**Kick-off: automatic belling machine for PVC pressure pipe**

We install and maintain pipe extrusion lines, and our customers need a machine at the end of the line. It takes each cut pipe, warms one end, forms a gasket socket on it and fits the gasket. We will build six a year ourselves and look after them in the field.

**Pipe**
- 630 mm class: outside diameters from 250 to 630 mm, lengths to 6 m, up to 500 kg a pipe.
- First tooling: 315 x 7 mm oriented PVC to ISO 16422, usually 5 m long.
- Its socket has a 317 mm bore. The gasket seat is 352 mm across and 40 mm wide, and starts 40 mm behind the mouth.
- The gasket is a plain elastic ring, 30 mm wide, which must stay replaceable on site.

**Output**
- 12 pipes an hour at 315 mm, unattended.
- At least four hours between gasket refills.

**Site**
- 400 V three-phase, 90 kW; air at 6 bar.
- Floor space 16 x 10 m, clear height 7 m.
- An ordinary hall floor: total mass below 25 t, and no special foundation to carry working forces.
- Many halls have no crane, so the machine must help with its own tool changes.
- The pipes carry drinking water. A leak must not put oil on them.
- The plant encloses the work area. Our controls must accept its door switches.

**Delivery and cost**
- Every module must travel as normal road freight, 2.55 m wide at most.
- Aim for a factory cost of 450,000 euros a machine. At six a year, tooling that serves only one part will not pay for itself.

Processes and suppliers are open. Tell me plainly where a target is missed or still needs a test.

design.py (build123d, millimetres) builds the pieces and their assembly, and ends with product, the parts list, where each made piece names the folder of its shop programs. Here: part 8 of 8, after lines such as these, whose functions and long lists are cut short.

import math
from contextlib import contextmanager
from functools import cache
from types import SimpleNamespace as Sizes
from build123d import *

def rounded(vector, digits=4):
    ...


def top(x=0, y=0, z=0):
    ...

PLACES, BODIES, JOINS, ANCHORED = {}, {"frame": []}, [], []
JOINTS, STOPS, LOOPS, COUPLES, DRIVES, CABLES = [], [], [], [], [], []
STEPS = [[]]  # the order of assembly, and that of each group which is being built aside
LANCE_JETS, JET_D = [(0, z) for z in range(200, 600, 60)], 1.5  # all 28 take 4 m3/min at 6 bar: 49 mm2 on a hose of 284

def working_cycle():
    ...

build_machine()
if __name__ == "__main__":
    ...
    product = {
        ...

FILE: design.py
        # Supply: 400 V three-phase, 160 A, with earth, to the main switch; two safety contactors in series feed the drives and heaters.
        #   Branch breakers: 32 A to each servo drive (6 mm2), 10 A to each inverter, to the columns of bench and conveyor, 6 A each to the power unit, cooler and hoist (1.5 mm2).
        #   Each drive guards its motor against overload; each heater circuit has its fuse, thermostat and cut-out. The mandrel is held at 50 C.
        # 24 V 40 A from the power unit feeds the PLC, panel, brakes, sensors, valves and dosing pumps, through fuses of 2 to 6 A.
        # Air: 6 bar to the valve island, and by a hose of its own to the cooling manifold, whose valve feeds the four lances.
        # Servo drives, one orange hybrid lead (4 x 4 mm2, brake, encoder) to each motor: forming carriage 24 A, contact oven 7 A,
        #   two upper clamps 16 A, four lower clamp cylinders, two collar cylinders and the segment cylinder 7 A each.
        # Inverters, one black hybrid lead (4 x 1.5 mm2, brake, encoder, limit switches) to each motor, 3.5 A at most: traverse, lift,
        #   infeed arms, two infeed rollers, gantry, pipe rotation, oven slide, feed belt, outfeed belt, carousel, and each of the two oven fans. The hoist has its own contactors.
        # Lifting columns, 1 A each, with drives of their own: four grey hybrid leads (4 x 1.5 mm2, bus), each looped from column to column.
        # Relay bank, silicone leads with thermocouple pairs: oven heaters 18 kW, band heaters 12 kW, plug cartridges 1.9 kW, mandrel cartridges 1.3 kW.
        # Valve island, a red twin line with the reed switch wires to each cylinder: ejectors, stops, hold-down, feed lift, jaws, finger,
        #   side jaws, plunger, paddle, seating arm, contact shoes; a single line to each rod lock.
        #   The pusher has its own valve on the gantry, fed by a multicore with air.
        # PLC inputs, grey leads: the two sensor bars, the arriving pipe, its tail, the socket at the inserter and the falling gasket;
        #   two limit switches on each rail axis; the pyrometer. Outputs: the two dosing pumps and the cooling valve.
        # Earth: a green-yellow lead from the earth bar to a stud on each frame, and a core in every motor and heater lead.
        # Safety inputs, grey leads: the panel's stop button, three stop stations, the gate's locking switch, and terminals for the doors of the site's enclosure.
        #   Each drops both contactors, takes the torque off all drives, sets the brakes and rod locks and dumps the air; the cylinders' check valves then hold them.
        "cables": CABLES,
        "order": STEPS[0],
        "stands": False,
        "mounted": ANCHORED,
        "carries": [{"on": [f"Lift blade-{k + 1}" for k in range(5)], "newtons": 4900}],
        "spec": {"grams": 19_000_000, "volts": 400, "watts": 90_000,
                 "hot": {f"{name}-{k + 1}": heat for name, heat in (("Oven heater", 300), ("Band heater", 120), ("Cartridge heater", 120)) for k in range(len(PLACES[name]))},
                 "flows": [{"of": "air", "bar": 6, "in": rounded((lance * top(z=-10)).position), "out": rounded((lance * top(-7, 0, LANCE_JETS[-1][1])).position), "bore": JET_D}
                           for lance in PLACES["Cooling lance"]]},
        "show": working_cycle(),
    }
